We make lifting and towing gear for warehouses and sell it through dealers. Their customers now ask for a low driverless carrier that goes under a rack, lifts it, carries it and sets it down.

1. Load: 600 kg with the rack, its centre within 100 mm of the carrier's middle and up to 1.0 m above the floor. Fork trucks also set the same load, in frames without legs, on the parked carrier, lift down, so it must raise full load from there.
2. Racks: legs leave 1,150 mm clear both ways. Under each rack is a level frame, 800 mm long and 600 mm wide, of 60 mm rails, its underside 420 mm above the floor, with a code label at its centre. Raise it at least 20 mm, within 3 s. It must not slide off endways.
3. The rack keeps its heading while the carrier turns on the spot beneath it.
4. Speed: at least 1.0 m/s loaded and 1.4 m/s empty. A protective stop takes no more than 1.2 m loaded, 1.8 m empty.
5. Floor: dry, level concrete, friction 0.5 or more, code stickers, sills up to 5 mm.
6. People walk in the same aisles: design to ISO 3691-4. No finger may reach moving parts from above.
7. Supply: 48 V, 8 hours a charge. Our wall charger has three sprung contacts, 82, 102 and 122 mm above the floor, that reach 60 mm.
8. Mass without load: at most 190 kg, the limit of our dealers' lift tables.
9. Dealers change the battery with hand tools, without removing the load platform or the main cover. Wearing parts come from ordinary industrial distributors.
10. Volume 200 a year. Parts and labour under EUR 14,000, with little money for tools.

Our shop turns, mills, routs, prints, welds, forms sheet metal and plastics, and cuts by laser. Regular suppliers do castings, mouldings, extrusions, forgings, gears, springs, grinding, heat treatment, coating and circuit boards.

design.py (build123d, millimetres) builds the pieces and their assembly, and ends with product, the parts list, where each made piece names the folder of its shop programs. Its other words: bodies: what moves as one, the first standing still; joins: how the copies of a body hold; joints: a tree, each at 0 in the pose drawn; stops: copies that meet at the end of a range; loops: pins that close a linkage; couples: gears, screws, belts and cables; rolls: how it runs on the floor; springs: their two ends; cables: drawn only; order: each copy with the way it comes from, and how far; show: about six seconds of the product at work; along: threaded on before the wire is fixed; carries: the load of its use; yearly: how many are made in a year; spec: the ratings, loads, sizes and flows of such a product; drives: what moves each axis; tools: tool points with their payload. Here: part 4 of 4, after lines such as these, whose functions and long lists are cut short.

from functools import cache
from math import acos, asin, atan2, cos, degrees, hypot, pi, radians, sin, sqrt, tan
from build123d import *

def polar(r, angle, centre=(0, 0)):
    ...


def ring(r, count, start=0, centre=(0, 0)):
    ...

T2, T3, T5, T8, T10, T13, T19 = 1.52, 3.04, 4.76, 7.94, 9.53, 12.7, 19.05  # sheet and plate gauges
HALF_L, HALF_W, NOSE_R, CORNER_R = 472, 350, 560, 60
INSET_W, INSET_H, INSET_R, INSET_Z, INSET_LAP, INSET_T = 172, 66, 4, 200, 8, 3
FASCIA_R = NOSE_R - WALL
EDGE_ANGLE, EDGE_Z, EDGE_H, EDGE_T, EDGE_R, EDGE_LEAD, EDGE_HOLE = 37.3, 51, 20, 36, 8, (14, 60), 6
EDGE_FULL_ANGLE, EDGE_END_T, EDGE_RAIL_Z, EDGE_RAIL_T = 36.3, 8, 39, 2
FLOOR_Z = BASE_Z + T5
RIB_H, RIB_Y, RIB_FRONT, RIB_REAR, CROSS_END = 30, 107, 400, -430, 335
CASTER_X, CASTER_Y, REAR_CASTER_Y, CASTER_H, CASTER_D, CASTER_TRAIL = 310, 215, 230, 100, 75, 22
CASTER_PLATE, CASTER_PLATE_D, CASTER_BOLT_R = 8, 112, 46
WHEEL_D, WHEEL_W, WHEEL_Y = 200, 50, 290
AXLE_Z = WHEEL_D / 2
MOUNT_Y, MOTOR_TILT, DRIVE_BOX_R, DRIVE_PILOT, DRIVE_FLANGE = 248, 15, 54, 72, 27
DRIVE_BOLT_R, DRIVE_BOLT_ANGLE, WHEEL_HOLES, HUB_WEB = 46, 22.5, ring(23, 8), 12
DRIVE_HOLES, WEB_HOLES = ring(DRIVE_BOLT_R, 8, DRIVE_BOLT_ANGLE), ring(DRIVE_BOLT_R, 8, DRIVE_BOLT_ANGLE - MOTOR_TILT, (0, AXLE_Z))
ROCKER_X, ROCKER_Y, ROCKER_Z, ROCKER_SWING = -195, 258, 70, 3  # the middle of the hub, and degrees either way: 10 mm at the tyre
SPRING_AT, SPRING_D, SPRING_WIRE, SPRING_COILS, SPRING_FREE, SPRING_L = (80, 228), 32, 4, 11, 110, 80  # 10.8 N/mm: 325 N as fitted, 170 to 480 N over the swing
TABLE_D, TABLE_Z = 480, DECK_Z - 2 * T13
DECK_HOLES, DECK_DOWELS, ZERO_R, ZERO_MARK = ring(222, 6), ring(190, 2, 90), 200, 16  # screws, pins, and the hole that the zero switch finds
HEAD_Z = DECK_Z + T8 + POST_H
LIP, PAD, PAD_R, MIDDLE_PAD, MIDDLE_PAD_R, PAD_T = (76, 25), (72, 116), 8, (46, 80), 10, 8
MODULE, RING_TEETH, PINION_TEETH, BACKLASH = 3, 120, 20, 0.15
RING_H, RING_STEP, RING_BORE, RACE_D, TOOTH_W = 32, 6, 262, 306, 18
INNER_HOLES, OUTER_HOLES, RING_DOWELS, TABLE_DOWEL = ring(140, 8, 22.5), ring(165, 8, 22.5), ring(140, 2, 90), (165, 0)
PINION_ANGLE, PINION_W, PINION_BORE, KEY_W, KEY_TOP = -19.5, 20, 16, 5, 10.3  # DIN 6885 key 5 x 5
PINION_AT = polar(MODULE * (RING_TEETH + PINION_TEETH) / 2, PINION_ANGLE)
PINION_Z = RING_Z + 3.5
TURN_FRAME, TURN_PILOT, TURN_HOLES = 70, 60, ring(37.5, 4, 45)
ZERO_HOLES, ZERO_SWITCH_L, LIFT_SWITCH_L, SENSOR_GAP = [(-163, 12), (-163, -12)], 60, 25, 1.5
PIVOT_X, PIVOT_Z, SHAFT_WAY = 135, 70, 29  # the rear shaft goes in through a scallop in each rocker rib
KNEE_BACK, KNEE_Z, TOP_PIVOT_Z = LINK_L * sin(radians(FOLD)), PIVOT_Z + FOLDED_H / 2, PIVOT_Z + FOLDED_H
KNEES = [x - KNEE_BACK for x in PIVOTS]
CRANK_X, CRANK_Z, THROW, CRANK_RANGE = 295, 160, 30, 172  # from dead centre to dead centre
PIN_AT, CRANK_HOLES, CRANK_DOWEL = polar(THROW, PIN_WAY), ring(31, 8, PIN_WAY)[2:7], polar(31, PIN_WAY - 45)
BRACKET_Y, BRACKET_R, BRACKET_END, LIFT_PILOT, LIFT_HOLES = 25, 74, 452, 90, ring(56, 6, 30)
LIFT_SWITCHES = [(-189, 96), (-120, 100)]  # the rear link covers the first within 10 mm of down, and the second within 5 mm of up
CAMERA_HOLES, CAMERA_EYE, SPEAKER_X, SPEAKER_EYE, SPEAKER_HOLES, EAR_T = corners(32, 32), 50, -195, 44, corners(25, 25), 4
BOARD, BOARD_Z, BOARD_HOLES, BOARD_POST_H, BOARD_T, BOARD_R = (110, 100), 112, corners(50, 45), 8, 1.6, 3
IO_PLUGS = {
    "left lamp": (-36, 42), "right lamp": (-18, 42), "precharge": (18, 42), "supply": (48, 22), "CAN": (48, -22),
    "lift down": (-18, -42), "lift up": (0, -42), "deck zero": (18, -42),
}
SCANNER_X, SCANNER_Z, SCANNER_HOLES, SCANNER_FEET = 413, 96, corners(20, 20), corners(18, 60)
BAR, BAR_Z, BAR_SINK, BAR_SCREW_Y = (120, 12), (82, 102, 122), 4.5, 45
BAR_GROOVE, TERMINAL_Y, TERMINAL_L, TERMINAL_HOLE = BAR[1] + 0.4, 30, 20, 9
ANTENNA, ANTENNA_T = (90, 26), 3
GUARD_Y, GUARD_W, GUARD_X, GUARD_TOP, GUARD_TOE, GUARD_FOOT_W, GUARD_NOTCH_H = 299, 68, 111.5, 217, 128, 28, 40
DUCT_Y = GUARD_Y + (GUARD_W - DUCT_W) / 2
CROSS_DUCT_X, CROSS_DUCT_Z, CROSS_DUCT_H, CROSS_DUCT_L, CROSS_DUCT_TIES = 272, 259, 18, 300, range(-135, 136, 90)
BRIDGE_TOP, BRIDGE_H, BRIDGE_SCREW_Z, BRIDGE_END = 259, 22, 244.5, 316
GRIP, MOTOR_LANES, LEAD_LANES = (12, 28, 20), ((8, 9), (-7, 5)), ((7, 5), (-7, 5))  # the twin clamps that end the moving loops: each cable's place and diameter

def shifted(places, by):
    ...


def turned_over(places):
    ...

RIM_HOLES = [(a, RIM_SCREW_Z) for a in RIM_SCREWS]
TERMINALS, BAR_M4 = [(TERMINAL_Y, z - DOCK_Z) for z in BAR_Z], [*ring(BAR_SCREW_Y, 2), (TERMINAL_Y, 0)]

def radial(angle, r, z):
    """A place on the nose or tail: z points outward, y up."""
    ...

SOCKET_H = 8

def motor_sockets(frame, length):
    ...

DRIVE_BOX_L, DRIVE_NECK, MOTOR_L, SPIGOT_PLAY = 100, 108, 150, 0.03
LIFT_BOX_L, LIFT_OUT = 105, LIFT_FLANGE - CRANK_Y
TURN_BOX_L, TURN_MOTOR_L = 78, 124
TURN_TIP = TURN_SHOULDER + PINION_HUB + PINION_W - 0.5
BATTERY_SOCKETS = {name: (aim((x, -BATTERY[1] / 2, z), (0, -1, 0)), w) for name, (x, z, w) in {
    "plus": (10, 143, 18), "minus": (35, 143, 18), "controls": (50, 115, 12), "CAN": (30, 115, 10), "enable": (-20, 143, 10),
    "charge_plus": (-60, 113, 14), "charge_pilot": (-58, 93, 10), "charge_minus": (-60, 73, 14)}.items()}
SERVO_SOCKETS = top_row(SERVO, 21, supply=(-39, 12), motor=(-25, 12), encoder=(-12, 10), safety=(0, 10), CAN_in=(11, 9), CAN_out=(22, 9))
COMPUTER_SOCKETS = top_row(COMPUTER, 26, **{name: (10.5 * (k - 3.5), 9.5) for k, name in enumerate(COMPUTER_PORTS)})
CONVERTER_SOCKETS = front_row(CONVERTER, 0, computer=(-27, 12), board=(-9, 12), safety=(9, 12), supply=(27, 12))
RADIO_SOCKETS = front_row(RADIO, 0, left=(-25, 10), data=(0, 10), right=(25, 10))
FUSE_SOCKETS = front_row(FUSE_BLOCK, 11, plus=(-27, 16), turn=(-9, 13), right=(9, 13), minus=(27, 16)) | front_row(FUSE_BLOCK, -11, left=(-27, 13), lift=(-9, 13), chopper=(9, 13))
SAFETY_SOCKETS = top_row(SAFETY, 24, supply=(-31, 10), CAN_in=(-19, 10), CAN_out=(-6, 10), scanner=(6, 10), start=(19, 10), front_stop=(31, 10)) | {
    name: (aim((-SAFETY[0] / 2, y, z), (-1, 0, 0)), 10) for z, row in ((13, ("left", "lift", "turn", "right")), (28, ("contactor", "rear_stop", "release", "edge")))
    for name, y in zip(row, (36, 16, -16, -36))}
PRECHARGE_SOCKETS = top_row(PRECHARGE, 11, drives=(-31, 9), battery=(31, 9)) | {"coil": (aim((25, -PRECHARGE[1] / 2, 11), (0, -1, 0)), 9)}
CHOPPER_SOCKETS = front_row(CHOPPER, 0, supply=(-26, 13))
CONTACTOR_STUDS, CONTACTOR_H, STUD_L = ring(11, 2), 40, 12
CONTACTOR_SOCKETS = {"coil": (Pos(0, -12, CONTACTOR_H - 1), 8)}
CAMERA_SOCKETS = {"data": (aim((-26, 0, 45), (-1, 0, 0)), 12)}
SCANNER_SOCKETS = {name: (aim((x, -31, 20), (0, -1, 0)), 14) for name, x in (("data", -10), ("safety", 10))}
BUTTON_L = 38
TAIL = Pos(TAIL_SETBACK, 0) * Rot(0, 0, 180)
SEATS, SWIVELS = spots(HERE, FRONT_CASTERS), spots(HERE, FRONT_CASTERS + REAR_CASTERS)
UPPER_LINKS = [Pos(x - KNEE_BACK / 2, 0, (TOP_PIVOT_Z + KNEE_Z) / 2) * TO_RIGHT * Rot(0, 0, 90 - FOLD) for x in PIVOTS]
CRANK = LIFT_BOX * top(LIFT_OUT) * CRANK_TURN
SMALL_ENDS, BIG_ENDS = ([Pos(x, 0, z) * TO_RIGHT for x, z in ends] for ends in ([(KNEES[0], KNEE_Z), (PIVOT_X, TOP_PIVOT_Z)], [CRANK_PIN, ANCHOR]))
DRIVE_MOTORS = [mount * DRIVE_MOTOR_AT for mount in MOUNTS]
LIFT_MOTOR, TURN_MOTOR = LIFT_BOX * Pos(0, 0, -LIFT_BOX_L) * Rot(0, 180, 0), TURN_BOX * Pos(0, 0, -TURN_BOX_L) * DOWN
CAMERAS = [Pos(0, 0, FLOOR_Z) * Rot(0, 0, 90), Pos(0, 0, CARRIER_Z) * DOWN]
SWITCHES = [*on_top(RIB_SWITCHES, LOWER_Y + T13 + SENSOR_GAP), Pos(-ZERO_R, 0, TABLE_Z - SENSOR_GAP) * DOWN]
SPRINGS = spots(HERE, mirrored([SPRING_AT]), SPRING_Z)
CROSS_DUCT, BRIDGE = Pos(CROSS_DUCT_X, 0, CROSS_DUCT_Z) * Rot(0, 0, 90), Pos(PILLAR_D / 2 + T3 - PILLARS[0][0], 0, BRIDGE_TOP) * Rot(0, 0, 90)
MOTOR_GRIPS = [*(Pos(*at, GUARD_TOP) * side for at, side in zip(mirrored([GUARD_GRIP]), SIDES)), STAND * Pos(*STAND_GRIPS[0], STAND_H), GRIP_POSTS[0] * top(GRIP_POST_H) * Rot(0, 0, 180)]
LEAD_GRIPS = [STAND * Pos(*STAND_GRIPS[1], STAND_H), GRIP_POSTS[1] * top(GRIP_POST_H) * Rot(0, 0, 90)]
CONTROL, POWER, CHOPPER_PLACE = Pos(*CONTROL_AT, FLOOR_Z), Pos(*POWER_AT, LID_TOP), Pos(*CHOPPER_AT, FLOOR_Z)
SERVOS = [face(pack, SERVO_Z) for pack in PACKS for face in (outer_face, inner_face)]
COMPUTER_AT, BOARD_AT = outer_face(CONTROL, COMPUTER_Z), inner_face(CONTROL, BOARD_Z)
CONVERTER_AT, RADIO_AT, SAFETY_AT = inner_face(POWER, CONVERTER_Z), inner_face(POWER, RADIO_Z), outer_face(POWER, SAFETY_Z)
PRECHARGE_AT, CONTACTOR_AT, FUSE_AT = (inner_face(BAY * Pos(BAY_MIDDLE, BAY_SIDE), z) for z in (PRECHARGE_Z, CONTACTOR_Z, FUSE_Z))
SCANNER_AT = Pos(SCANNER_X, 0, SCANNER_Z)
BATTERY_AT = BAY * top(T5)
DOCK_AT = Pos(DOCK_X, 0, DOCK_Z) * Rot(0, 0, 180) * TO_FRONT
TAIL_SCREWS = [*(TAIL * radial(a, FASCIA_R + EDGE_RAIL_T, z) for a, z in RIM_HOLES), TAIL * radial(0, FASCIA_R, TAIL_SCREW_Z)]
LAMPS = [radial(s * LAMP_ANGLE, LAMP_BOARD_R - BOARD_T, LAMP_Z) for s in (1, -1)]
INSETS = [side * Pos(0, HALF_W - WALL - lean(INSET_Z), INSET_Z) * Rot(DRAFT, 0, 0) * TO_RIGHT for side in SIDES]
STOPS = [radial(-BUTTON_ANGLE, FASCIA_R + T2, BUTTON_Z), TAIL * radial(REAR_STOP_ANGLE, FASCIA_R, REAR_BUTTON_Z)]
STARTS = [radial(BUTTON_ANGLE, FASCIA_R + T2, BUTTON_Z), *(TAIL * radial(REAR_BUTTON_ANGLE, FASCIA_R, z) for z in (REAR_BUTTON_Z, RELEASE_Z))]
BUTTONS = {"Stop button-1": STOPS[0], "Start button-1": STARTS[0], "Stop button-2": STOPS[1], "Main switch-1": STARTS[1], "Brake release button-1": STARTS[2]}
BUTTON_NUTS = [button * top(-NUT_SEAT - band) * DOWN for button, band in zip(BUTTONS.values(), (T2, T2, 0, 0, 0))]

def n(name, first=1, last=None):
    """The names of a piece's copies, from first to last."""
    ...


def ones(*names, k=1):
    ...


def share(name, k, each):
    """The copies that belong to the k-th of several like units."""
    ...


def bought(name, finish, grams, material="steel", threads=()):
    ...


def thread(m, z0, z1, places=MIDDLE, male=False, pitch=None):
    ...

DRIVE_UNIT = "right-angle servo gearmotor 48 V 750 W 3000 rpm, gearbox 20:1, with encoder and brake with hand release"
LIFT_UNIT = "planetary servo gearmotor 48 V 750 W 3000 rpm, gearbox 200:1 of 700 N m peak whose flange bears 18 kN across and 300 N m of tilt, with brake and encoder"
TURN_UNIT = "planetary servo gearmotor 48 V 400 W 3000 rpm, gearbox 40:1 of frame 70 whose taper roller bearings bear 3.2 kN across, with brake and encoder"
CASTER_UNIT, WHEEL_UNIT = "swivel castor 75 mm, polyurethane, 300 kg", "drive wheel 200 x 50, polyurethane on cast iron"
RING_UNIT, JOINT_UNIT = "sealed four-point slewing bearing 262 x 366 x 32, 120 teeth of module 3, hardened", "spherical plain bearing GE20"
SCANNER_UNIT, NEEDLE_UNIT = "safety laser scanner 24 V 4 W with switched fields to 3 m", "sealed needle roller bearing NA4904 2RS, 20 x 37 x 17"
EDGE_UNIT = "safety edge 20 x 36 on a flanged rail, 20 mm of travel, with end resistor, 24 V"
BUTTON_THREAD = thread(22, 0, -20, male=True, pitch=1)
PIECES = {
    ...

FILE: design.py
    "Buffer": bought("rubber buffer 15 x 15 with M5 stud", "black rubber", 6, "rubber", thread(5, 0, -6, male=True)),
    "Caster plate": bought(CASTER_UNIT, "zinc steel", 620),
    "Caster fork": bought(CASTER_UNIT, "zinc steel", 330),
    "Caster wheel": bought(CASTER_UNIT, "#b5382a plastic", 250, "polyurethane"),
    "Wheel hub": bought(WHEEL_UNIT, "#8a8d91 paint", 2250, "cast iron"),
    "Tyre": bought(WHEEL_UNIT, "#262626 rubber", 510, "polyurethane"),
    "Drive gearbox": bought(DRIVE_UNIT, "aluminium", 2700, "aluminium", thread(8, 0, -16, DRIVE_HOLES)),
    "Drive motor": bought(DRIVE_UNIT, "black paint", 2900, "aluminium"),
    "Drive output": bought(DRIVE_UNIT, "steel", 700, threads=thread(6, DRIVE_FLANGE, DRIVE_FLANGE - 16, WHEEL_HOLES)),
    "Lift gearbox": bought(LIFT_UNIT, "aluminium", 4600, threads=thread(10, 0, -22, LIFT_HOLES)),
    "Lift motor": bought(LIFT_UNIT, "black paint", 2900, "aluminium"),
    "Lift output": bought(LIFT_UNIT, "steel", 1100, threads=thread(8, LIFT_OUT, LIFT_OUT - 18, CRANK_HOLES)),
    "Turn gearbox": bought(TURN_UNIT, "aluminium", 1750, threads=thread(5, 0, -14, TURN_HOLES)),
    "Turn motor": bought(TURN_UNIT, "black paint", 1500, "aluminium"),
    "Turn output": bought(TURN_UNIT, "steel", 130, threads=thread(5, TURN_TIP, TURN_TIP - 14)),
    "Slewing inner ring": bought(RING_UNIT, "steel", 3900),
    "Slewing outer ring": bought(RING_UNIT, "steel", 4800, threads=thread(8, RING_H, RING_STEP, OUTER_HOLES)),
    "Battery": bought("lithium iron phosphate battery pack 48 V 30 Ah with BMS protection, fuses, thermistor, enable input and handle", "#2456a0 paint", 14000),
    "Servo drive": bought("servo drive 48 V 20 A, 60 A peak, with CAN, safe torque off, safe brake output and 24 V logic input", "#50545a paint", 380, "aluminium"),
    "Thermal pad": bought("thermal pad 80 x 60 x 1.5", "#7fa7d6 rubber", 19, "silicone"),
    "Computer": bought("fanless navigation computer and motion controller 24 V 25 W with inertial sensor", "black paint", 750, "aluminium"),
    "Converter": bought("DC-DC converter 48 V to 24 V 150 W", "aluminium", 220, "aluminium"),
    "Radio": bought("Wi-Fi radio 24 V 3 W", "#d8d8d2 plastic", 130, "ABS"),
    "Antenna": bought("adhesive Wi-Fi antenna", "black plastic", 15, "ABS"),
    "Fuse block": bought("fuse block 58 V 100 A, five ways of 25 A, with minus bar", "black plastic", 160, "PA6"),
    "Contactor": bought("DC contactor 100 A with mirror contact, coil 24 V", "#d8d8d2 plastic", 190, "PA6"),
    "Precharge relay": bought("precharge relay 60 V with resistor of 22 ohm, coil 24 V", "black plastic", 70, "PA6"),
    "Braking chopper": bought("braking chopper 48 V with resistor of 1.5 ohm, 2 kJ a stop", "aluminium", 380, "aluminium"),
    "Safety controller": bought("safety controller 24 V 5 W, PL e, with two-channel inputs, monitored reset and delayed outputs", "#3a3d42 plastic", 320, "PA6"),
    "Safety edge": bought(EDGE_UNIT, "black rubber", 350, "rubber"),
    "Edge rail": bought(EDGE_UNIT, "black anodised aluminium", 130, "aluminium"),
    "Camera": bought("code reading camera 24 V 3 W with ring light", "#2b2f36 paint", 210, "aluminium"),
    "Speaker": bought("speaker 8 ohm 3 W", "black plastic", 70, "ABS"),
    "Scanner": bought(SCANNER_UNIT, "black paint", 220, "aluminium", thread(3, 0, 7, SCANNER_HOLES)),
    "Scanner lamp": bought(SCANNER_UNIT, "#46e08c plastic", 1, "PC"),
    "Scanner window": bought(SCANNER_UNIT, "#f0281e plastic", 40, "PC"),
    **{f"{name} proximity switch": bought(f"inductive proximity switch M8 x {length} 24 V, 3 mm on all metals", "nickel", grams, "brass", thread(8, 0, length - 5, male=True, pitch=1))
       for name, length, grams in (("Lift", LIFT_SWITCH_L, 10), ("Zero", ZERO_SWITCH_L, 18))},
    "Stop button": bought("emergency stop button 22 mm, 40 mm head, two break contacts", "#c8202c plastic", 45, "PA6", BUTTON_THREAD),
    "Start button": bought("ring-lit push button 22 mm 24 V", "#bfe0d6 plastic", 35, "PA6", BUTTON_THREAD),
    "Main switch": bought("latching push button 22 mm 60 V 1 A", "#bfe0d6 plastic", 35, "PA6", BUTTON_THREAD),
    "Brake release button": bought("push button 22 mm 24 V, two make contacts", "#bfe0d6 plastic", 35, "PA6", BUTTON_THREAD),
    "Button nut": bought("panel nut M22 x 1", "black plastic", 3, "PA6", thread(22, 0, 5, pitch=1)),
}
PIECES["Long rib"]["threads"] = thread(8, 0, T13, LIFT_SWITCHES, pitch=1)
PIECES["Switch plate"]["threads"] = thread(8, 0, T5, [(-ZERO_R, 0)], pitch=1)

X, Y, Z = (1, 0, 0), (0, 1, 0), (0, 0, 1)
BACK, RIGHT, BELOW = (-1, 0, 0), (0, -1, 0), (0, 0, -1)
HANDS = ((1, "left", 1), (2, "right", -1))
LINKS = ((1, "front lower link", "Lower torque tube-1"), (2, "rear lower link", "Lower torque tube-2"),
         (3, "front upper link", "Upper torque tube-1"), (4, "rear upper link", "Upper torque tube-2"))
RODS = ((1, "connecting rod"), (2, "radius rod"))
FOUR = (1, 2, 3, 4)
POST_PIECES = ("Post foot", "Post column", "Post head", "Post lip", "Corner pad")
CARRIER_CLAMPS, CARRIER_CLAMP_SCREWS = ["Cable clamp-4", "Lead clamp-2"], ["Cable clamp screw-4", "Cable clamp screw-6"]

# The lower and top shafts are free to creep round; each stands with the body that carries it
BODIES = {
    "chassis": ["Base plate-1"],
    **{f"{hand} rocker": ones("Carrier web", "Rocker hub", "Rocker foot", "Spring seat", "Drive gearbox", "Drive motor", k=k) + share("Link bush", 10 + k, 2)
       + share("Drive gearbox screw", k, 8) + n("Caster plate", 2 + k) + share("Caster screw", 2 + k, 4) for k, hand, _ in HANDS},
    **{f"{hand} wheel": ones("Drive output", "Wheel hub", "Tyre", k=k) + share("Wheel screw", k, 8) for k, hand, _ in HANDS},
    **{f"caster fork {k}": n("Caster fork", k) for k in FOUR},
    **{f"caster wheel {k}": n("Caster wheel", k) for k in FOUR},
    "crank": ones("Lift output", "Crank", "Crank pin", "Spherical bearing inner ring", "Needle bearing inner ring") + n("Crank screw", 1, 5) + n("Diamond pin", 4)
    + ones("Small cap", "Small cap screw", k=2),
    **{name: ones("Connecting rod", "Rod hub", "Spherical bearing outer ring", k=k) + share("Link bush", 8 + k, 2) for k, name in RODS},
    **{link: [pipe] + share("Link cheek", k, 2) + share("Link bush", k, 4) for k, link, pipe in LINKS},
    "knees": n("Hinge shaft", 3, 4) + n("Tie rod", 1, 2) + n("Clamp screw", 1, 4),
    "lift carrier": ones("Lift carrier", "Turn gearbox", "Turn motor", "Slewing inner ring", "Switch plate", "Centre window", "Centre ring", "Hood", "Dowel", "Diamond pin")
    + n("Carrier lug", 1, 4) + n("Top shaft", 1, 2) + n("End cap", 5, 8) + n("End cap screw", 5, 8)
    + n("Turn gearbox screw", 1, 4) + n("Ring screw", 1, 8) + n("Switch plate screw", 1, 2) + n("Zero proximity switch") + n("Switch nut", 3)
    + n("Camera", 2) + n("Camera screw", 5, 8) + n("Centre standoff", 1, 4) + n("Centre screw", 1, 4) + n("Hood standoff", 1, 4) + n("Hood screw", 1, 4)
    + n("Clamp standoff", 1, 2) + CARRIER_CLAMPS + CARRIER_CLAMP_SCREWS,
    "pinion": ones("Turn output", "Key", "Pinion", "Small cap", "Small cap screw"),
    "deck": ones("Slewing outer ring", "Turntable", "Deck") + n("Dowel", 2) + n("Diamond pin", 2, 3) + n("Turntable screw", 1, 8) + n("Deck screw", 1, 6) + n("Post screw", 1, 12)
    + [c for name in (*POST_PIECES, "Middle plate") for c in n(name, 1, 4)] + n("Middle tube", 1, 2) + n("Middle pad", 1, 2),
}


def joined(how, one, others):
    return [[one, other, how] for other in others]


# The welds are MIG fillets, but for the side ducts' spot welds. ABS is glued with solvent cement; pads, lenses, front plate and antennas with adhesive tape.
JOINS = [
    *joined("weld", "Base plate-1", n("Cross rib", 1, 3) + n("Long rib", 1, 2) + n("Rocker rib", 1, 4) + n("Seat tube", 1, 2) + n("Rim", 1, 2) + ones("Lift bracket", "Gusset")),
    *[j for k in (1, 2, 3) for j in joined("weld", f"Cross rib-{k}", n("Long rib", 1, 2))],
    *[j for k in (2, 3) for j in joined("weld", f"Cross rib-{k}", n("Rocker rib", 1, 4))],
    *[j for k in (1, 2) for plate in ("Base plate-1", f"Long rib-{k}") for j in joined("weld", plate, ones("Well rib", "Seat strut", k=k))],
    *joined("weld", "Lift bracket-1", ones("Cross rib", "Gusset")),
    *joined("weld", "Gusset-1", n("Long rib")),
    *[j for k in (1, 2) for j in joined("weld", f"Seat tube-{k}", ones("Seat lid", "Seat strut", k=k) + n("Cross rib"))],
    *[j for k in (1, 2) for j in joined("weld", f"Carrier web-{k}", ones("Rocker hub", "Rocker foot", "Spring seat", k=k))],
    *[[*ones("Wheel guard", "Side duct", k=k), "weld"] for k in (1, 2)],
    *[j for k, _, pipe in LINKS for j in joined("weld", pipe, share("Link cheek", k, 2))],
    *[[*ones("Connecting rod", "Rod hub", k=k), "weld"] for k, _ in RODS],
    *joined("weld", "Lift carrier-1", n("Carrier lug", 1, 4)),
    *[[*ones(a, b, k=k), how] for k in FOUR for a, b, how in (("Post foot", "Post column", "weld"), ("Post column", "Post head", "weld"), ("Post head", "Post lip", "weld"),
                                                              ("Post head", "Corner pad", "glue"))],
    *[j for k in (1, 2) for j in joined("weld", f"Middle tube-{k}", n("Middle plate", k) + n("Middle plate", k + 2))],
    *[[f"Middle plate-{k + 2}", f"Middle pad-{k}", "glue"] for k in (1, 2)],
    *[j for k in range(1, 9) for j in joined("press", f"Link cheek-{k}", share("Link bush", k, 2))],
    *[j for k, hub in enumerate(n("Rod hub", 1, 2) + n("Rocker hub", 1, 2), 9) for j in joined("press", hub, share("Link bush", k, 2))],
    *[[*ones("Connecting rod", "Spherical bearing outer ring", k=k), "press"] for k, _ in RODS],
    *joined("press", "Lift carrier-1", ones("Dowel", "Diamond pin")),
    *joined("press", "Turntable-1", n("Dowel", 2) + n("Diamond pin", 2, 3)),
    *joined("press", "Crank-1", ones("Crank pin", "Needle bearing inner ring") + n("Diamond pin", 4)),
    *joined("press", "Bearing plate-1", ones("Needle bearing outer ring", "Anchor spacer") + n("Bearing post", 1, 2)),
    *[j for k in (1, 2) for j in joined("clamp", f"Tie rod-{k}", n("Hinge shaft", 3, 4))],
    *joined("glue", "Nose-1", n("Shelf", 1, 2) + ones("Slot roof", "Front plate", "Left lens", "Right lens")),
    *joined("glue", "Tail-1", n("Tail fork", 1, 2)),
    *joined("glue", "Shell-1", n("Side inset", 1, 2)),
    *[[*ones(a, b, k=k), "glue"] for k in (1, 2) for a, b in (("Shelf", "Slot strut"), ("Side inset", "Antenna"))],
]


def hinge(name, on, moves, at, axis=Y, **more):
    return {"name": name, "type": "hinge", "on": on, "moves": moves, "at": list(at), "axis": axis, **more}


JOINTS = [
    *[hinge(f"{hand} suspension", "chassis", f"{hand} rocker", (ROCKER_X, s * ROCKER_Y, ROCKER_Z), range=[-ROCKER_SWING, ROCKER_SWING]) for _, hand, s in HANDS],
    *[hinge(f"{hand} wheel", f"{hand} rocker", f"{hand} wheel", (0, s * WHEEL_Y, AXLE_Z)) for _, hand, s in HANDS],
    *[hinge(f"caster swivel {k}", body, f"caster fork {k}", at.position + (0, 0, CASTER_H - CASTER_PLATE), Z)
      for k, at, body in zip(FOUR, SWIVELS, ("chassis", "chassis", "left rocker", "right rocker"))],
    *[hinge(f"caster wheel {k}", f"caster fork {k}", f"caster wheel {k}", at.position + (-CASTER_TRAIL, 0, CASTER_D / 2)) for k, at in zip(FOUR, SWIVELS)],
    hinge("lift", "chassis", "crank", (CRANK_X, 0, CRANK_Z), RIGHT, range=[0, CRANK_RANGE]),
    # The two spherical bearings could tilt too, but the small ends' bushes keep the rods upright
    hinge("crank pin", "crank", "connecting rod", BIG_ENDS[0].position),
    hinge("anchor pin", "chassis", "radius rod", BIG_ENDS[1].position),
    hinge("front pivot", "chassis", "front lower link", (PIVOT_X, 0, PIVOT_Z)),
    hinge("rear pivot", "chassis", "rear lower link", (-PIVOT_X, 0, PIVOT_Z)),
    hinge("front lower knee", "front lower link", "knees", (KNEES[0], 0, KNEE_Z)),
    hinge("front upper knee", "knees", "front upper link", (KNEES[0], 0, KNEE_Z)),
    hinge("rear upper knee", "knees", "rear upper link", (KNEES[1], 0, KNEE_Z)),
    hinge("front top pivot", "front upper link", "lift carrier", (PIVOT_X, 0, TOP_PIVOT_Z)),
    hinge("deck turn", "lift carrier", "deck", (0, 0, TABLE_Z), Z),
    hinge("pinion", "lift carrier", "pinion", (*PINION_AT, PINION_Z), Z),
]


def put(names, way=Z, travel=300):
    return {"put": names, "from": list(way), "travel": travel}


def put_by(names, *path):
    return {"put": names, "path": [list(move) for move in path]}


def put_along(names, places, travel=40):
    """Each copy comes along the z of its own place."""
    return [put([name], Plane(place).z_dir, travel) for name, place in zip(names, places)]


def group(name, first, *steps):
    return {"group": name, "steps": [{"put": first}, *steps]}


def way(v, s):
    return tuple(s * c for c in v)


def caster_steps(k):
    return [put(ones("Caster plate", "Caster fork", "Caster wheel", k=k), BELOW, 120), put(share("Caster screw", k, 4), BELOW, 120)]


def bush_steps(k):
    right, left = share("Link bush", k, 2)
    return [put([right], RIGHT, 30), put([left], Y, 30)]


def rocker_steps(k, hand, s):
    out, inward = way(Y, s), way(Y, -s)
    in_shaft, in_rib = share("Keeper screw", k, 2)
    return [
        group(f"{hand} rocker", n("Carrier web", k), put(n("Rocker hub", k), out, 90), put(n("Rocker foot", k), BELOW, 30), put(n("Spring seat", k), Z, 30),
              *bush_steps(10 + k), *caster_steps(2 + k), put(ones("Drive gearbox", "Drive motor", "Drive output", k=k), inward, 60), put(share("Drive gearbox screw", k, 8), out, 90),
              put(ones("Wheel hub", "Tyre", k=k), out, 90), put(share("Wheel screw", k, 8), out, 60)),
        put(n("Buffer", k), Z, 30), put([f"@{hand} rocker"]),
        group(f"{hand} rocker shaft", n("Rocker shaft", k), put(n("Shaft keeper", k), out, 20), put([in_shaft], out, 30)), put([f"@{hand} rocker shaft"], out, 140), put([in_rib], out, 40),
        # With the toe on its buffer, the post's screw takes four turns before the spring begins to press.
        put(n("Rocker spring", k), Z, 100), group(f"{hand} spring post", n("Spring post", k), put(n("End cap", 8 + k), Z, 20), put(n("End cap screw", 8 + k), Z, 30)),
        put([f"@{hand} spring post"], Z, 160), put(n("Spring post screw", k), BELOW, 40),
    ]


def guard_steps(k, hand, _):
    guard = group(f"{hand} wheel guard", n("Wheel guard", k), put(n("Side duct", k), Z, 40), put(n("Cable clamp", k), Z, 40), put(n("Cable clamp screw", k), Z, 40))
    return [guard, put([f"@{hand} wheel guard"]), put(share("Guard screw", k, 4))]


def drive_pack_steps(k, hand, s):
    steps = []
    for j, side in ((2 * k - 1, way(Y, -s)), (2 * k, way(Y, s))):
        steps += [put(n("Thermal pad", j), side, 60), put(n("Servo drive", j), side, 60), put(share("Servo screw", j, 2), side, 60)]
    return [group(f"{hand} drive pack", n("Drive bracket", k), *steps), put([f"@{hand} drive pack"]), put(share("Bracket screw", k, 2))]


def link_steps(k, link, pipe, coming=Z):
    right, left = share("Link cheek", k, 2)
    bushes = share("Link bush", k, 4)
    return [group(link, [pipe], put([right], RIGHT, 30), put([left], Y, 30), put(bushes[:2], RIGHT, 30), put(bushes[2:], Y, 30)), put([f"@{link}"], coming)]


def rod_group(k, name):
    bearing = ones("Spherical bearing inner ring", "Spherical bearing outer ring", k=k)
    return group(name, n("Connecting rod", k), put(n("Rod hub", k), BACK, 30), *bush_steps(8 + k), put(bearing, RIGHT, 30))


def cap_steps(first):
    return [put(n(name, k) + n(name, k + 2), side, 30) for name in ("End cap", "End cap screw") for k, side in ((first, Y), (first + 1, RIGHT))]


def button_steps(first, last):
    names = list(BUTTONS)[first - 1:last]
    return [*put_along(names, [BUTTONS[name] for name in names], 60), *put_along(n("Button nut", first, last), BUTTON_NUTS[first - 1:])]


ORDER = [
    # The chassis is welded, its shaft seats are reamed and its caster seats milled, and it is coated.
    {"put": n("Base plate")}, put(n("Cross rib", 1, 3)), put(n("Long rib", 1, 2)), put(n("Lift bracket")), put(n("Gusset")), put(n("Well rib", 1, 2)), put(n("Rocker rib", 1, 4)),
    put(n("Seat tube", 1, 2)), put(n("Seat strut", 1, 2)), put(n("Seat lid", 1, 2)), put(n("Rim", 1, 2)),
    *caster_steps(1), *caster_steps(2), put(ones("Camera", "Speaker")), put(n("Camera screw", 1, 4) + n("Speaker screw", 1, 4)),
    # The lift.
    put_by(ones("Lift gearbox", "Lift motor", "Lift output"), (0, 16, 0), (0, 0, 200)), put(n("Lift gearbox screw", 1, 6), RIGHT, 50),
    *[step for link in LINKS[:2] for step in link_steps(*link)], put(n("Hinge shaft", 1, 2), Y, 480), *cap_steps(1),
    put(n("Lift proximity switch", 1, 2), Y, 30), put(n("Switch nut", 1, 2), Y, 30),
    group("crank", n("Crank"), put(n("Diamond pin", 4), Y, 30), rod_group(*RODS[0]), put(["@connecting rod"], -Plane(CRANK).y_dir, 90), put(n("Crank pin"), Y, 60)),
    put_by(["@crank"], (0, -14, 0), (0, 0, 200)), put(n("Crank screw", 1, 5), RIGHT, 80),
    put(n("Anchor pin"), RIGHT, 30), put(n("Anchor screw", 1, 3), Y, 40), rod_group(*RODS[1]), put_by(["@radius rod"], (0, -20, 0), (0, 0, 200)),
    group("bearing plate", n("Bearing plate"), put(ones("Needle bearing inner ring", "Needle bearing outer ring"), Y, 30), put(n("Bearing post", 1, 2) + n("Anchor spacer"), Y, 30)),
    put_by(["@bearing plate"], (0, -50, 0), (0, 0, 250)), put(n("Bearing plate screw", 1, 2) + n("Anchor pin screw"), RIGHT, 90),
    put(n("Small cap", 2), RIGHT, 30), put(n("Small cap screw", 2), RIGHT, 30),
    *link_steps(*LINKS[2], Plane(UPPER_LINKS[0]).y_dir), *link_steps(*LINKS[3]), put(n("Hinge shaft", 3, 4), Y, 480),
    put(n("Tie rod", 1), Y, 30), put(n("Tie rod", 2), RIGHT, 30), put(n("Clamp screw", 1) + n("Clamp screw", 3), X, 40), put(n("Clamp screw", 2) + n("Clamp screw", 4), BACK, 40),
    # The rockers and the cable stand go in before the carrier covers them.
    *[step for hand in HANDS for step in rocker_steps(*hand)],
    group("cable stand", n("Cable stand"), put(n("Cable clamp", 3) + n("Lead clamp"), Z, 30), put(n("Cable clamp screw", 3) + n("Cable clamp screw", 5), Z, 40)),
    put(["@cable stand"]), put(n("Bracket screw", 7, 8)),
    group("carrier", n("Lift carrier"), put(n("Carrier lug", 1, 4), BELOW, 30), put(ones("Dowel", "Diamond pin"), Z, 30),
          put(n("Camera", 2), BELOW, 200), put(n("Camera screw", 5, 8), BELOW, 200),
          group("turn gearmotor", ones("Turn gearbox", "Turn motor", "Turn output"), put(n("Key"), (*polar(1, PINION_ANGLE), 0), 20)),
          put(["@turn gearmotor"], BELOW, 60), put(n("Turn gearbox screw", 1, 4), Z, 40),
          put(n("Switch plate"), BELOW, 60), put(n("Switch plate screw", 1, 2), BELOW, 60), put(n("Zero proximity switch"), BELOW, 70), put(n("Switch nut", 3), BELOW, 40),
          put(n("Clamp standoff", 1, 2), BELOW, 30), put(CARRIER_CLAMPS, BELOW, 30), put(CARRIER_CLAMP_SCREWS, BELOW, 40)),
    put(["@carrier"]), put(n("Top shaft", 1, 2), Y, 480), *cap_steps(5),
    put(ones("Slewing inner ring", "Slewing outer ring"), Z, 60), put(n("Ring screw", 1, 8), Z, 60),
    put(n("Pinion"), Z, 40), put(n("Small cap"), Z, 30), put(n("Small cap screw"), Z, 30), put(n("Hood standoff", 1, 4), Z, 60),
    put(n("Centre standoff", 1, 4), Z, 60), put(n("Centre window"), Z, 30), put(n("Centre ring"), Z, 30), put(n("Centre screw", 1, 4), Z, 30),
    # The electrics.
    put(n("Braking chopper")), put(n("Module screw", 11, 12)), *[step for hand in HANDS for step in guard_steps(*hand) + drive_pack_steps(*hand)],
    group("power panel", n("Power bracket"), put(n("Safety controller"), RIGHT, 60), put(n("Module screw", 5, 6), RIGHT, 60)),
    put(["@power panel"]), put(n("Bracket screw", 9, 11)), put(ones("Converter", "Radio"), Y, 40), put(n("Module screw", 1, 4), Y, 40),
    group("control panel", n("Control bracket"), put(n("Computer"), RIGHT, 40), put(n("Computer screw", 1, 4), RIGHT, 60),
          put(n("Board standoff", 1, 4), Y, 60), put(n("IO board"), Y, 60), put(n("Board screw", 1, 4), Y, 60)),
    put(["@control panel"]), put(n("Bracket screw", 5, 6)), put(n("Cross duct"), Z, 40), put(n("Duct screw", 1, 2), Z, 40),
    group("scanner", n("Scanner bracket"), put(n("Slot wall"), Z, 30), put(ones("Scanner", "Scanner window", "Scanner lamp"), Z, 30), put(n("Scanner screw", 1, 4), BELOW, 80)),
    put(["@scanner"]), put(n("Scanner bracket screw", 1, 4)),
    group("bay", n("Battery bay"), put(ones("Fuse block", "Precharge relay", "Contactor"), Y, 60), put(n("Module screw", 7, 10) + n("Module screw", 13, 14), Y, 60)),
    put(["@bay"]), put(n("Bay screw", 1, 4)),
    group("cable bridge", n("Cable bridge"), put(n("Pillar", 3, 4), BACK, 30), put(n("Bridge screw", 1, 2), X, 30)),
    put(["@cable bridge"]), put(n("Pillar", 1, 2)), put(n("Pillar screw", 1, 4), BELOW, 30), put(n("Shelf standoff", 1, 2)),
    # The harness is laid and tied; then come the covers, and the deck.
    *[group(f"{hand} lamp", n(f"{hand.title()} lens"), put(n("Lamp board", k), -Plane(LAMPS[k - 1]).z_dir, 20), put(share("Lamp screw", k, 2), -Plane(LAMPS[k - 1]).z_dir, 20)) for k, hand, _ in HANDS],
    group("nose", n("Nose"), put(ones("Lower band", "Front plate"), X, 140), *button_steps(1, 2), put(n("Shelf", 1, 2), BACK, 260), put(n("Slot strut", 1, 2), BACK, 200), put(n("Slot roof"), BACK, 300),
          *[put([f"@{hand} lamp"], -Plane(LAMPS[k - 1]).z_dir, 60) for k, hand, _ in HANDS]),
    put(["@nose"], X), *put_along(n("Nose screw", 1, 4), [radial(a, FASCIA_R, z) for a, z in RIM_HOLES]),
    put(n("Shelf screw", 1, 2), Z, 160),
    group("shell", n("Shell"), *[put(n(name, k), way(Y, -s), 40) for name in ("Side inset", "Antenna") for k, _, s in HANDS]),
    put(["@shell"]), put(n("Shell screw", 1, 4), Z, 30), put(n("Hood"), Z, 100), put(n("Hood screw", 1, 4), Z, 30),
    group("turntable", n("Turntable"), put(n("Dowel", 2) + n("Diamond pin", 2), Z, 30), put(n("Diamond pin", 3), BELOW, 30)),
    put(["@turntable"], Z, 40), put(n("Turntable screw", 1, 8), Z, 40),
    *[group(f"corner post {k}", n("Post foot", k), *[put(n(name, k), Z, 40) for name in POST_PIECES[1:]]) for k in FOUR],
    *[group(f"middle post {k}", n("Middle plate", k), put(n("Middle tube", k), Z, 40), put(n("Middle plate", k + 2), Z, 40), put(n("Middle pad", k), Z, 40)) for k in (1, 2)],
    group("deck", n("Deck"), *[put([f"@corner post {k}"], Z, 40) for k in FOUR], *[put([f"@middle post {k}"], Z, 40) for k in (1, 2)], put(n("Post screw", 1, 12), BELOW, 30)),
    put(["@deck"], Z, 60), put(n("Deck screw", 1, 6), Z, 120),
    # Battery and tail go in last, and come out again with the shell and the deck in place.
    put(n("Battery"), BACK),
    group("dock", n("Dock block"), put(n("Charging bar", 1, 3), BACK, 20), put(n("Bar screw", 1, 6) + n("Terminal standoff", 1, 3), X, 30), put(n("Terminal screw", 1, 3), X, 30)),
    group("clamp", n("Battery clamp"), put(["@dock"], Z, 40), put(n("Dock screw", 1, 2), BELOW, 30), put(n("Tail standoff"), BACK, 30)),
    put(["@clamp"], BACK, 100), put(n("Battery screw", 1, 2), Z, 30),
    group("tail", n("Tail"), *button_steps(3, 5), put(n("Tail fork", 1, 2), X, 260), put(ones("Safety edge", "Edge rail"), BACK, 100)),
    put(["@tail"], BACK), *put_along(n("Tail screw", 1, 5), TAIL_SCREWS),
]

# ---- Harness
CABLE_BEND, GRIP_LEAD = 3.6, 8  # in diameters; where a loop ends, from the middle of its clamp
# Each cable has a lane of its own: (y, z) in the side ducts and beside the long ribs, (x, z) on the bridge and in the cross duct.
LEFT_DUCT = shifted([(9, 6), (9, 15), (9, 24), (3, 4), (3, 9), (3, 14), (3, 19), (-9, 18)], (DUCT_Y, GUARD_TOP))
LEFT_RIB = [(RIB_Y + 21, z) for z in (67, 72, 77)]
RIGHT_DUCT, RIGHT_RIB = turned_over(LEFT_DUCT), turned_over(LEFT_RIB)
BRIDGE_LANES = shifted([(-6, 5), (-15, 5), (-22, 3), (-27, 3), (-32, 3), (-39, 5), (-59, 5)], (BRIDGE.position.X, BRIDGE_TOP))
CROSS_LANES = shifted([(-9, 5), (9, 5), (-3, 8), (3, 8)], (CROSS_DUCT_X, CROSS_DUCT_Z))
RED, DARK, ORANGE, GREEN, VIOLET, GREY, BLUE, YELLOW = (
    f"{colour} rubber" for colour in ("#b52020", "#1b1b1b", "#e06a10", "#2f8a3c", "#6b3f96", "#85888c", "#2a5db0", "#d8b41c"))


def run(body, d, points):
    """Points and directions along straights whose corners are rounded."""
    points = [Vector(p) for p in points]
    ways = [(b - a).normalized() for a, b in zip(points, points[1:])]
    through = [(points[0], ways[0])]
    for corner, before, after in zip(points[1:], ways, ways[1:]):
        angle = before.get_angle(after)
        setback, steps = CABLE_BEND * d * tan(radians(angle / 2)), 1 + int(angle / 31)
        arc = Edge.make_tangent_arc(corner - before * setback, before, corner + after * setback)
        through += [(arc @ (k / steps), arc % (k / steps)) for k in range(steps + 1)]
    return [[body, list(at), list(heading)] for at, heading in [*through, (points[-1], ways[-1])]]


def cable(d, finish, *points):
    return {"d": d, "finish": finish, "through": run("chassis", d, points)}


def flexing(d, finish, body, carried, *points):
    """A cable that starts on a moving body and hangs in a free loop from there to a clamp on the chassis."""
    return {"d": d, "finish": finish, "through": run(body, d, carried) + run("chassis", d, points)}


def along(lane, *ends):
    return [(x, *lane) for x in ends]


def across(lane, *ends):
    return [(lane[0], y, lane[1]) for y in ends]


def off(grip, toward, by=GRIP_LEAD):
    return grip + way(toward, by)


def on(place, x=0, y=0, z=0):
    return (place * Pos(x, y, z)).position


def plugs(place, table):
    return {name: on(place * at, z=SOCKET_H) for name, (at, _) in table.items()}


battery, fuses, converter = plugs(BATTERY_AT, BATTERY_SOCKETS), plugs(FUSE_AT, FUSE_SOCKETS), plugs(CONVERTER_AT, CONVERTER_SOCKETS)

computer, radio, scanner = plugs(COMPUTER_AT, COMPUTER_SOCKETS), plugs(RADIO_AT, RADIO_SOCKETS), plugs(SCANNER_AT, SCANNER_SOCKETS)
safety, precharge, chopper = plugs(SAFETY_AT, SAFETY_SOCKETS), plugs(PRECHARGE_AT, PRECHARGE_SOCKETS), plugs(CHOPPER_PLACE, CHOPPER_SOCKETS)
left_drive, lift_drive, turn_drive, right_drive = (plugs(at, SERVO_SOCKETS) for at in SERVOS)
left_motor, right_motor, lift_motor = (plugs(at, motor_sockets(80, MOTOR_L)) for at in (*DRIVE_MOTORS, LIFT_MOTOR))
turn_motor, contactor = plugs(TURN_MOTOR, motor_sockets(60, TURN_MOTOR_L)), plugs(CONTACTOR_AT, CONTACTOR_SOCKETS)
floor_camera, top_camera = (plugs(at, CAMERA_SOCKETS) for at in CAMERAS)
board = {name: on(BOARD_AT, *at, BOARD_POST_H + BOARD_T) for name, at in IO_PLUGS.items()}
studs, lugs = [on(CONTACTOR_AT, *at, CONTACTOR_H + STUD_L) for at in CONTACTOR_STUDS], [on(CONTACTOR_AT, *at, CONTACTOR_H + 4) for at in ring(15, 2)]
bars = [on(DOCK_AT, x + 3.5, y, -BAR_SINK - TERMINAL_L - 2) for x, y in TERMINALS]
stops, starts = ([on(at, z=-BUTTON_L) for at in places] for places in (STOPS, STARTS))
switches, lamps = [on(at, z=length) for at, length in zip(SWITCHES, (LIFT_SWITCH_L, LIFT_SWITCH_L, ZERO_SWITCH_L))], [on(at) for at in LAMPS]
motor_grips, encoder_grips = ([on(at, 0, y, GRIP[2] / 2) for at in MOTOR_GRIPS] for y, _ in MOTOR_LANES)
zero_grips, camera_grips = ([on(at, 0, y, GRIP[2] / 2) for at in LEAD_GRIPS] for y, _ in LEAD_LANES)
antennas = [on(at, s * ANTENNA[0] / 2, 0, INSET_T + ANTENNA_T / 2) for at, s in zip(INSETS, (1, -1))]
speaker, safety_edge = (SPEAKER_X, -17, FLOOR_Z + 20), on(TAIL * radial(EDGE_LEAD[0], FASCIA_R + EDGE_RAIL_T, EDGE_LEAD[1]))

# The long runs lie in the ducts, on the bridge and beside the long ribs, and are tied through their slots and holes. From there to the sockets they are tied
# to the guards, the brackets, the units and each other, no more than 150 mm apart. Each leaves its socket straight for the length of its plug.
# The leads to the tail part at plugs just behind it. Ties, plugs and ring lugs are not drawn
# Rail 48 V, drives: battery (100 A fuse inside) > contactor > fuse block > five ways of 25 A, to the four drives and the braking chopper;
#   16 mm2 single cores, then 2 x 2.5 mm2. The precharge relay bridges the contactor through 22 ohm (2.4 A) for 1 s before it closes.
# Rail 48 V, charging: three bars (plus, pilot, minus) > battery, 30 A on 6 mm2. The battery connects them only when the pilot is made.
# Rail 48 V, controls: battery (5 A fuse inside) > converter. The main switch works the battery's enable input: off, all its outputs are dead.
# Rail 24 V, 6 A: converter > computer (1.5 A; it feeds cameras and radio through their Ethernet cables), IO board (0.3 A) and safety controller
#   (3 A; it feeds scanner, contactor coil, the drives' logic and the brakes).
# Rail 3.3 V, 0.1 A: made on the IO board.
# Left wheel, right wheel, lift and turn motor: each has its own servo drive (20 A, 60 A peak). The orange cable carries three phases
#   of 2.5 mm2 and the drive's brake output; the green cable is the encoder's.
# CAN (violet): IO board > computer > safety controller > right, turn, left and lift drive > battery.
# Scanner, floor camera, top camera, radio: the computer's Ethernet ports. Speaker: its amplifier. Antennas: the radio.
# Stop circuit (yellow; black in the nose): scanner, both stop buttons, safety edge and brake release button each have two channels of their own at the safety controller.
#   Its cable to each drive carries 24 V for the logic, two channels of safe torque off, the brake's supply and the encoder's speed and place.
#   It allows 1.57 m/s with the deck down, and 1.2 m/s once the lift's encoder says that it has risen.
#   It holds the crank to 0.25 rad/s in lowering, so that the deck comes down at 10 mm/s at most.
#   Scanner or edge: the drives brake at 1.0 m/s2. With 0.15 s of response that takes 0.9 m from 1.2 m/s and 1.5 m from 1.57; the fields reach 1.1 and 1.7 m.
#   After 1.7 s, or at once if a wheel runs faster than the ramp, torque off and brake supply drop, whatever the software does.
#   The controller picks the field by the wheels' speed and way, and keeps it through a stop, so that a skid can't shorten it.
#   Backing and docking are held to 0.1 m/s and a push of 250 N, with the deck down and straight, and may lead out of a blocked field; with a rack it turns on the spot.
#   The edge stops that within 13 mm: 3 to trip, 5 of response and 5 of braking.
#   Stop button: the same stop, and the contactor opens too. Only the start button resets it, and only if the mirror contact has closed.
#   The brake release button, while held, opens the wheels' brakes with the torque off. With a flat battery, the motors' levers behind the tail do.
# Lift down, lift up and deck zero switches: IO board inputs. Lamps and precharge relay: IO board outputs.
CABLES = [
    # Drive supply
    cable(8, RED, battery["plus"], (-318, -190, 212), *across(BRIDGE_LANES[6], -190, 175), (-377, 241, 190), (-342, 241, 152), studs[0]),
    cable(8, RED, studs[1], (-320, 241, 152), (-304, 241, 213), fuses["plus"]),
    cable(8, DARK, battery["minus"], (-293, -200, 212), *across(BRIDGE_LANES[5], -200, 230), (-358, 230, 213), fuses["minus"]),
    cable(8, DARK, fuses["left"], (-304, 209, 191), *along(LEFT_DUCT[2], -245, 170), (170, 231, 191), (129, 179, 191), left_drive["supply"]),
    cable(8, DARK, fuses["lift"], (-322, 245, 191), *along(LEFT_DUCT[1], -235, 155), (207, 226, 168), lift_drive["supply"]),
    cable(8, DARK, fuses["turn"], (-322, 230, 213), (-305, 230, 279), *across(BRIDGE_LANES[0], 190, -285), *along(RIGHT_DUCT[2], -225, 207), (207, -179, 170),
          turn_drive["supply"]),
    cable(8, DARK, fuses["right"], (-340, 230, 213), (-318, 230, 264), *across(BRIDGE_LANES[1], 190, -275), (-325, -327, 264), *along(RIGHT_DUCT[1], -275, 165),
          (165, -280, 195), (129, -226, 195), right_drive["supply"]),
    cable(8, DARK, fuses["chopper"], (-340, 220, 191), (-340, 327, 205), *along(LEFT_DUCT[0], -270, 122), (153, 294, 224), chopper["supply"]),
    cable(3, RED, lugs[0], (-365, 192, 152), (-362, 159, 152), precharge["battery"]),
    cable(3, RED, lugs[1], (-295, 192, 152), (-300, 159, 152), precharge["drives"]),
    cable(4, GREY, board["precharge"], (294, -61, 188), (365, -61, 100), *along(LEFT_RIB[0], 390, -240), (-295, 128, 50), (-356, 159, 50), precharge["coil"]),
    # Charging
    cable(5, RED, bars[2], (-416, -157, 122), (-388, -185, 182), battery["charge_plus"]),
    cable(3, GREY, bars[1], (-416, -146, 102), (-386, -175, 162), battery["charge_pilot"]),
    cable(5, DARK, bars[0], (-416, -158, 82), (-388, -185, 142), battery["charge_minus"]),
    # Control supply
    cable(5, DARK, battery["controls"], (-278, -176, 184), (-275, -176, 223), *along(RIGHT_DUCT[0], -275, 209), (252, -160, 189), (265, -160, 150), converter["supply"]),
    cable(4, GREY, starts[1], (-348, -230, 212), battery["enable"]),
    cable(5, DARK, converter["computer"], (319, -145, 150), (319, -145, 228), (275, -126, 249), computer["supply"]),
    cable(5, DARK, converter["board"], (301, -150, 150), (301, -150, 225), (301, -55, 225), (264, -55, 168), board["supply"]),
    cable(5, DARK, converter["safety"], (283, -150, 150), (261, -191, 245), (261, -256, 273), safety["supply"]),
    # Motors with their brakes, and encoders
    flexing(9, ORANGE, "left rocker", [left_motor["motor"], (-216, 284, 144), (-209, 291, 167)], off(motor_grips[0], BACK), off(motor_grips[0], X, 221), (122, 255, 178),
            (143, 179, 188), left_drive["motor"]),
    flexing(5, GREEN, "left rocker", [left_motor["encoder"], (-209, 283, 170), (-194, 281, 184)], off(encoder_grips[0], BACK), off(encoder_grips[0], X, 14),
            *along(LEFT_DUCT[7], -70, 140), (125, 275, 175), (156, 179, 175), left_drive["encoder"]),
    flexing(9, ORANGE, "right rocker", [right_motor["motor"], (-209, -280, 170), (-204, -289, 188)], off(motor_grips[1], BACK), off(motor_grips[1], X, 225),
            (143, -226, 170), right_drive["motor"]),
    flexing(5, GREEN, "right rocker", [right_motor["encoder"], (-216, -272, 144), (-205, -277, 146)], off(encoder_grips[1], BACK), off(encoder_grips[1], X, 14),
            *along(RIGHT_DUCT[7], -70, 130), (156, -226, 160), right_drive["encoder"]),
    flexing(9, ORANGE, "lift carrier", [turn_motor["motor"], (188, -145, 80), (138, -145, 184), off(motor_grips[3], BACK)], (12, -145, 210), (-25, -145, 210),
            (-25, -220, 210), off(motor_grips[2], X, 15), (193, -179, 175), turn_drive["motor"]),
    flexing(5, GREEN, "lift carrier", [turn_motor["encoder"], (208, -132, 80), (137, -160, 184), off(encoder_grips[3], BACK)], (12, -160, 210), (-10, -160, 210),
            (-10, -205, 210), off(encoder_grips[2], X, 11), (180, -179, 171), turn_drive["encoder"]),
    cable(9, ORANGE, lift_motor["motor"], (308, 255, 253), (255, 335, 253), (193, 226, 180), lift_drive["motor"]),
    cable(5, GREEN, lift_motor["encoder"], (282, 255, 245), (263, 180, 212), (180, 226, 165), lift_drive["encoder"]),
    # CAN
    cable(4, VIOLET, board["CAN"], (264, -55, 124), (338, -97, 237), (338, -126, 237), computer["board"]),
    cable(4, VIOLET, computer["drives"], (328, -126, 234), (273, -256, 263), safety["CAN_in"]),
    cable(4, VIOLET, safety["CAN_out"], (286, -256, 260), (286, -294, 260), (179, -226, 155), right_drive["CAN_in"]),
    cable(4, VIOLET, right_drive["CAN_out"], (190, -226, 170), (157, -179, 170), turn_drive["CAN_in"]),
    cable(4, VIOLET, turn_drive["CAN_out"], (146, -179, 167), (240, -155, 147), *across(CROSS_LANES[2], -155, 160), (269, 160, 210), (179, 179, 165), left_drive["CAN_in"]),
    cable(4, VIOLET, left_drive["CAN_out"], (190, 179, 172), (157, 226, 172), lift_drive["CAN_in"]),
    cable(4, VIOLET, lift_drive["CAN_out"], (146, 226, 185), *along(LEFT_DUCT[3], 121, -275), *across(BRIDGE_LANES[4], 190, -193), (-298, -169, 184), battery["CAN"]),
    # Ethernet, radio and sound
    cable(5, DARK, scanner["data"], (403, -70, 116), (363, -70, 89), (331, -70, 240), (349, -126, 240), computer["scanner"]),
    cable(5, BLUE, floor_camera["data"], *along(RIGHT_RIB[2], 0, 100), (190, -165, 77), (273, -126, 245), (307, -126, 245), computer["floor_camera"]),
    flexing(5, BLUE, "lift carrier", [top_camera["data"], (-70, 0, 199), (-53, -40, 184), off(camera_grips[1], RIGHT)], (-53, -210, 210), (-53, -234, 210),
            off(camera_grips[0], X, 10), (225, -205, 169), (225, -205, 207), (317, -126, 255), computer["top_camera"]),
    cable(4, BLUE, radio["data"], (292, -180, 212), (292, -155, 236), (286, -126, 236), computer["radio"]),
    cable(3, DARK, antennas[0], (52, 338, 200), (100, 336, 225), (275, 336, 225), (275, 155, 218), *across(CROSS_LANES[3], 155, -170), (317, -170, 212), radio["left"]),
    cable(3, DARK, antennas[1], (54, -338, 200), (100, -336, 225), (259, -336, 225), (227, -190, 225), (267, -171, 212), radio["right"]),
    cable(4, DARK, speaker, (-195, -35, 54), *along(RIGHT_RIB[1], -235, 105), (200, -162, 72), (267, -120, 236), (296, -126, 236), computer["speaker"]),
    # Stop circuit
    cable(5, DARK, scanner["safety"], (423, -147, 116), (340, -215, 116), (340, -215, 250), (298, -256, 273), safety["scanner"]),
    cable(4, DARK, stops[0], (355, -160, 110), (355, -232, 260), (323, -256, 260), safety["front_stop"]),
    cable(4, YELLOW, stops[1], (-311, 194, 205), *across(BRIDGE_LANES[3], 194, -235), (-311, -235, 231), *along(RIGHT_DUCT[5], -250, 132), (230, -260, 196),
          safety["rear_stop"]),
    cable(4, YELLOW, safety_edge, (-415, -128, 58), (-255, -128, 58), *along(RIGHT_RIB[0], -245, 105), (105, -235, 144), (233, -260, 144), safety["edge"]),
    cable(4, DARK, starts[0], (370, 176, 88), (370, 130, 162), (295, 20, 275), (311, -256, 259), safety["start"]),
    cable(4, YELLOW, starts[2], (-349, -243, 165), *along(RIGHT_DUCT[3], -260, 85), (120, -321, 225), (120, -260, 164), safety["release"]),
    cable(4, YELLOW, contactor["coil"], (-331, 225, 140), (-331, 199, 210), *across(BRIDGE_LANES[2], 199, -215), (-306, -215, 229), *along(RIGHT_DUCT[6], -250, 195),
          (195, -260, 216), safety["contactor"]),
    cable(6, YELLOW, safety["left"], (212, -245, 216), (212, -225, 250), *across(CROSS_LANES[0], -225, 179), (237, 179, 180), (168, 179, 180), left_drive["safety"]),
    cable(6, YELLOW, safety["lift"], (228, -245, 196), (194, -245, 215), *across(CROSS_LANES[1], -158, 170), (244, 170, 175), (168, 226, 175), lift_drive["safety"]),
    cable(6, YELLOW, safety["turn"], (223, -245, 164), (168, -179, 177), turn_drive["safety"]),
    cable(6, YELLOW, safety["right"], (219, -245, 144), (195, -226, 185), (168, -226, 161), right_drive["safety"]),
    # Lamps and proximity switches
    cable(4, GREY, lamps[0], (380, 215, 205), (380, -60, 188), (348, -60, 188), board["left lamp"]),
    cable(4, GREY, lamps[1], (317, -60, 226), (330, -60, 188), board["right lamp"]),
    cable(3, DARK, switches[0], (-189, 150, 96), *along(LEFT_RIB[1], -120, 377), (377, -60, 72), (330, -60, 104), board["lift down"]),
    cable(3, DARK, switches[1], (-120, 148, 100), (-120, 141, 77), *along(LEFT_RIB[2], -109, 376), (376, -55, 77), (312, -55, 104), board["lift up"]),
    flexing(5, DARK, "lift carrier", [switches[2], (-200, 0, 202), (-200, -36, 197), (-170, -36, 240), (-67, -64, 184), off(zero_grips[1], RIGHT)], (-67, -220, 210),
            (-67, -248, 210), off(zero_grips[0], X, 13), (225, -241, 104), (256, -56, 104), (294, -56, 104), board["deck zero"]),
]

# The load's centre lies within 100 mm of the deck's axis and 1.0 m of the floor. The floor is dry and level, with a friction of 0.5 or more;
# sills of 5 mm at most are taken rolling, at 0.3 m/s. With a rack the drives start at 0.5 m/s2. Under 0.1 m/s they may draw their peak,
# which swings the loaded casters round; above it their current is held to the rated torque (1.1 m/s2).
# At any speed the safety controller cuts the torque once the mean speed of the two wheels gains 0.08 m/s within 0.1 s.
# At the worst corner of that envelope the chassis would rear at 1.2 m/s2, and a protective stop needs a friction of 0.42.
PAYLOAD = 600
PADS = n("Corner pad", 1, 4) + n("Middle pad", 1, 2)

product = {
    "name": "Under-ride lifting AGV, 600 kg",
    "yearly": 200,
    "pieces": PIECES,
    "bodies": BODIES,
    "joins": JOINS,
    "joints": JOINTS,
    "loops": [
        {"between": ["connecting rod", "knees"], "at": [KNEES[0], 0, KNEE_Z], "axis": Y},
        {"between": ["rear lower link", "knees"], "at": [KNEES[1], 0, KNEE_Z], "axis": Y},
        {"between": ["radius rod", "lift carrier"], "at": [PIVOT_X, 0, TOP_PIVOT_Z], "axis": Y},
        {"between": ["rear upper link", "lift carrier"], "at": [-PIVOT_X, 0, TOP_PIVOT_Z], "axis": Y},
    ],
    "couples": [{"follows": "pinion", "drive": "deck turn", "ratio": -RING_TEETH / PINION_TEETH, "between": ["Pinion-1", "Slewing outer ring-1"]}],
    "stops": [stop for k, hand, _ in HANDS for stop in (
        {"joint": f"{hand} suspension", "at": -ROCKER_SWING, "between": ones("Spring seat", "Spring post", k=k)},
        {"joint": f"{hand} suspension", "at": ROCKER_SWING, "between": ones("Carrier web", "Buffer", k=k)})],
    "springs": [{"copy": f"Rocker spring-{k}", "from": ["chassis", list(on(at, z=SPRING_L))], "to": [f"{hand} rocker", list(on(at))]} for (k, hand, _), at in zip(HANDS, SPRINGS)],
    # 750 W gives 2.39 N m and 400 W 1.27 N m at 3000 rpm; the gearboxes limit the peaks.
    "drives": [
        *[{"joint": f"{hand} wheel", "by": ones("Drive gearbox", "Drive output", k=k), "rated": 43, "peak": 120, "speed": 900, "brake": True} for k, hand, _ in HANDS],
        {"joint": "lift", "by": ones("Lift gearbox", "Lift output"), "rated": 370, "peak": 700, "speed": 90, "brake": True},
        {"joint": "deck turn", "by": ones("Turn gearbox", "Turn output"), "rated": 260, "peak": 450, "speed": 75, "brake": True},
    ],
    "tools": [{"on": "Deck-1", "at": [0, 0, HEAD_Z + T8 + PAD_T], "payload_kg": PAYLOAD}],
    "rolls": {"along": X, "wheels": [*[[f"{hand} wheel", f"Tyre-{k}"] for k, hand, _ in HANDS], *[[f"caster wheel {k}", f"Caster wheel-{k}"] for k in FOUR]]},
    "carries": [{"on": PADS, "newtons": round(9.81 * PAYLOAD)}],
    "cables": CABLES,
    "order": ORDER,
    "show": [
        {"move": {"roll": 400}, "seconds": 1},
        {"move": {"lift": CRANK_RANGE}, "light": True, "seconds": 2},
        {"move": {"deck turn": 90}, "seconds": 1.3},
        {"move": {"roll": 0}, "seconds": 1},
        {"move": {"lift": 0}, "seconds": 12},
    ],
    "spec": {"size": [964, 2 * HALF_W, HEAD_Z + T8 + LIP[1]], "grams": 150000, "volts": 48, "run_hours": 8},
}
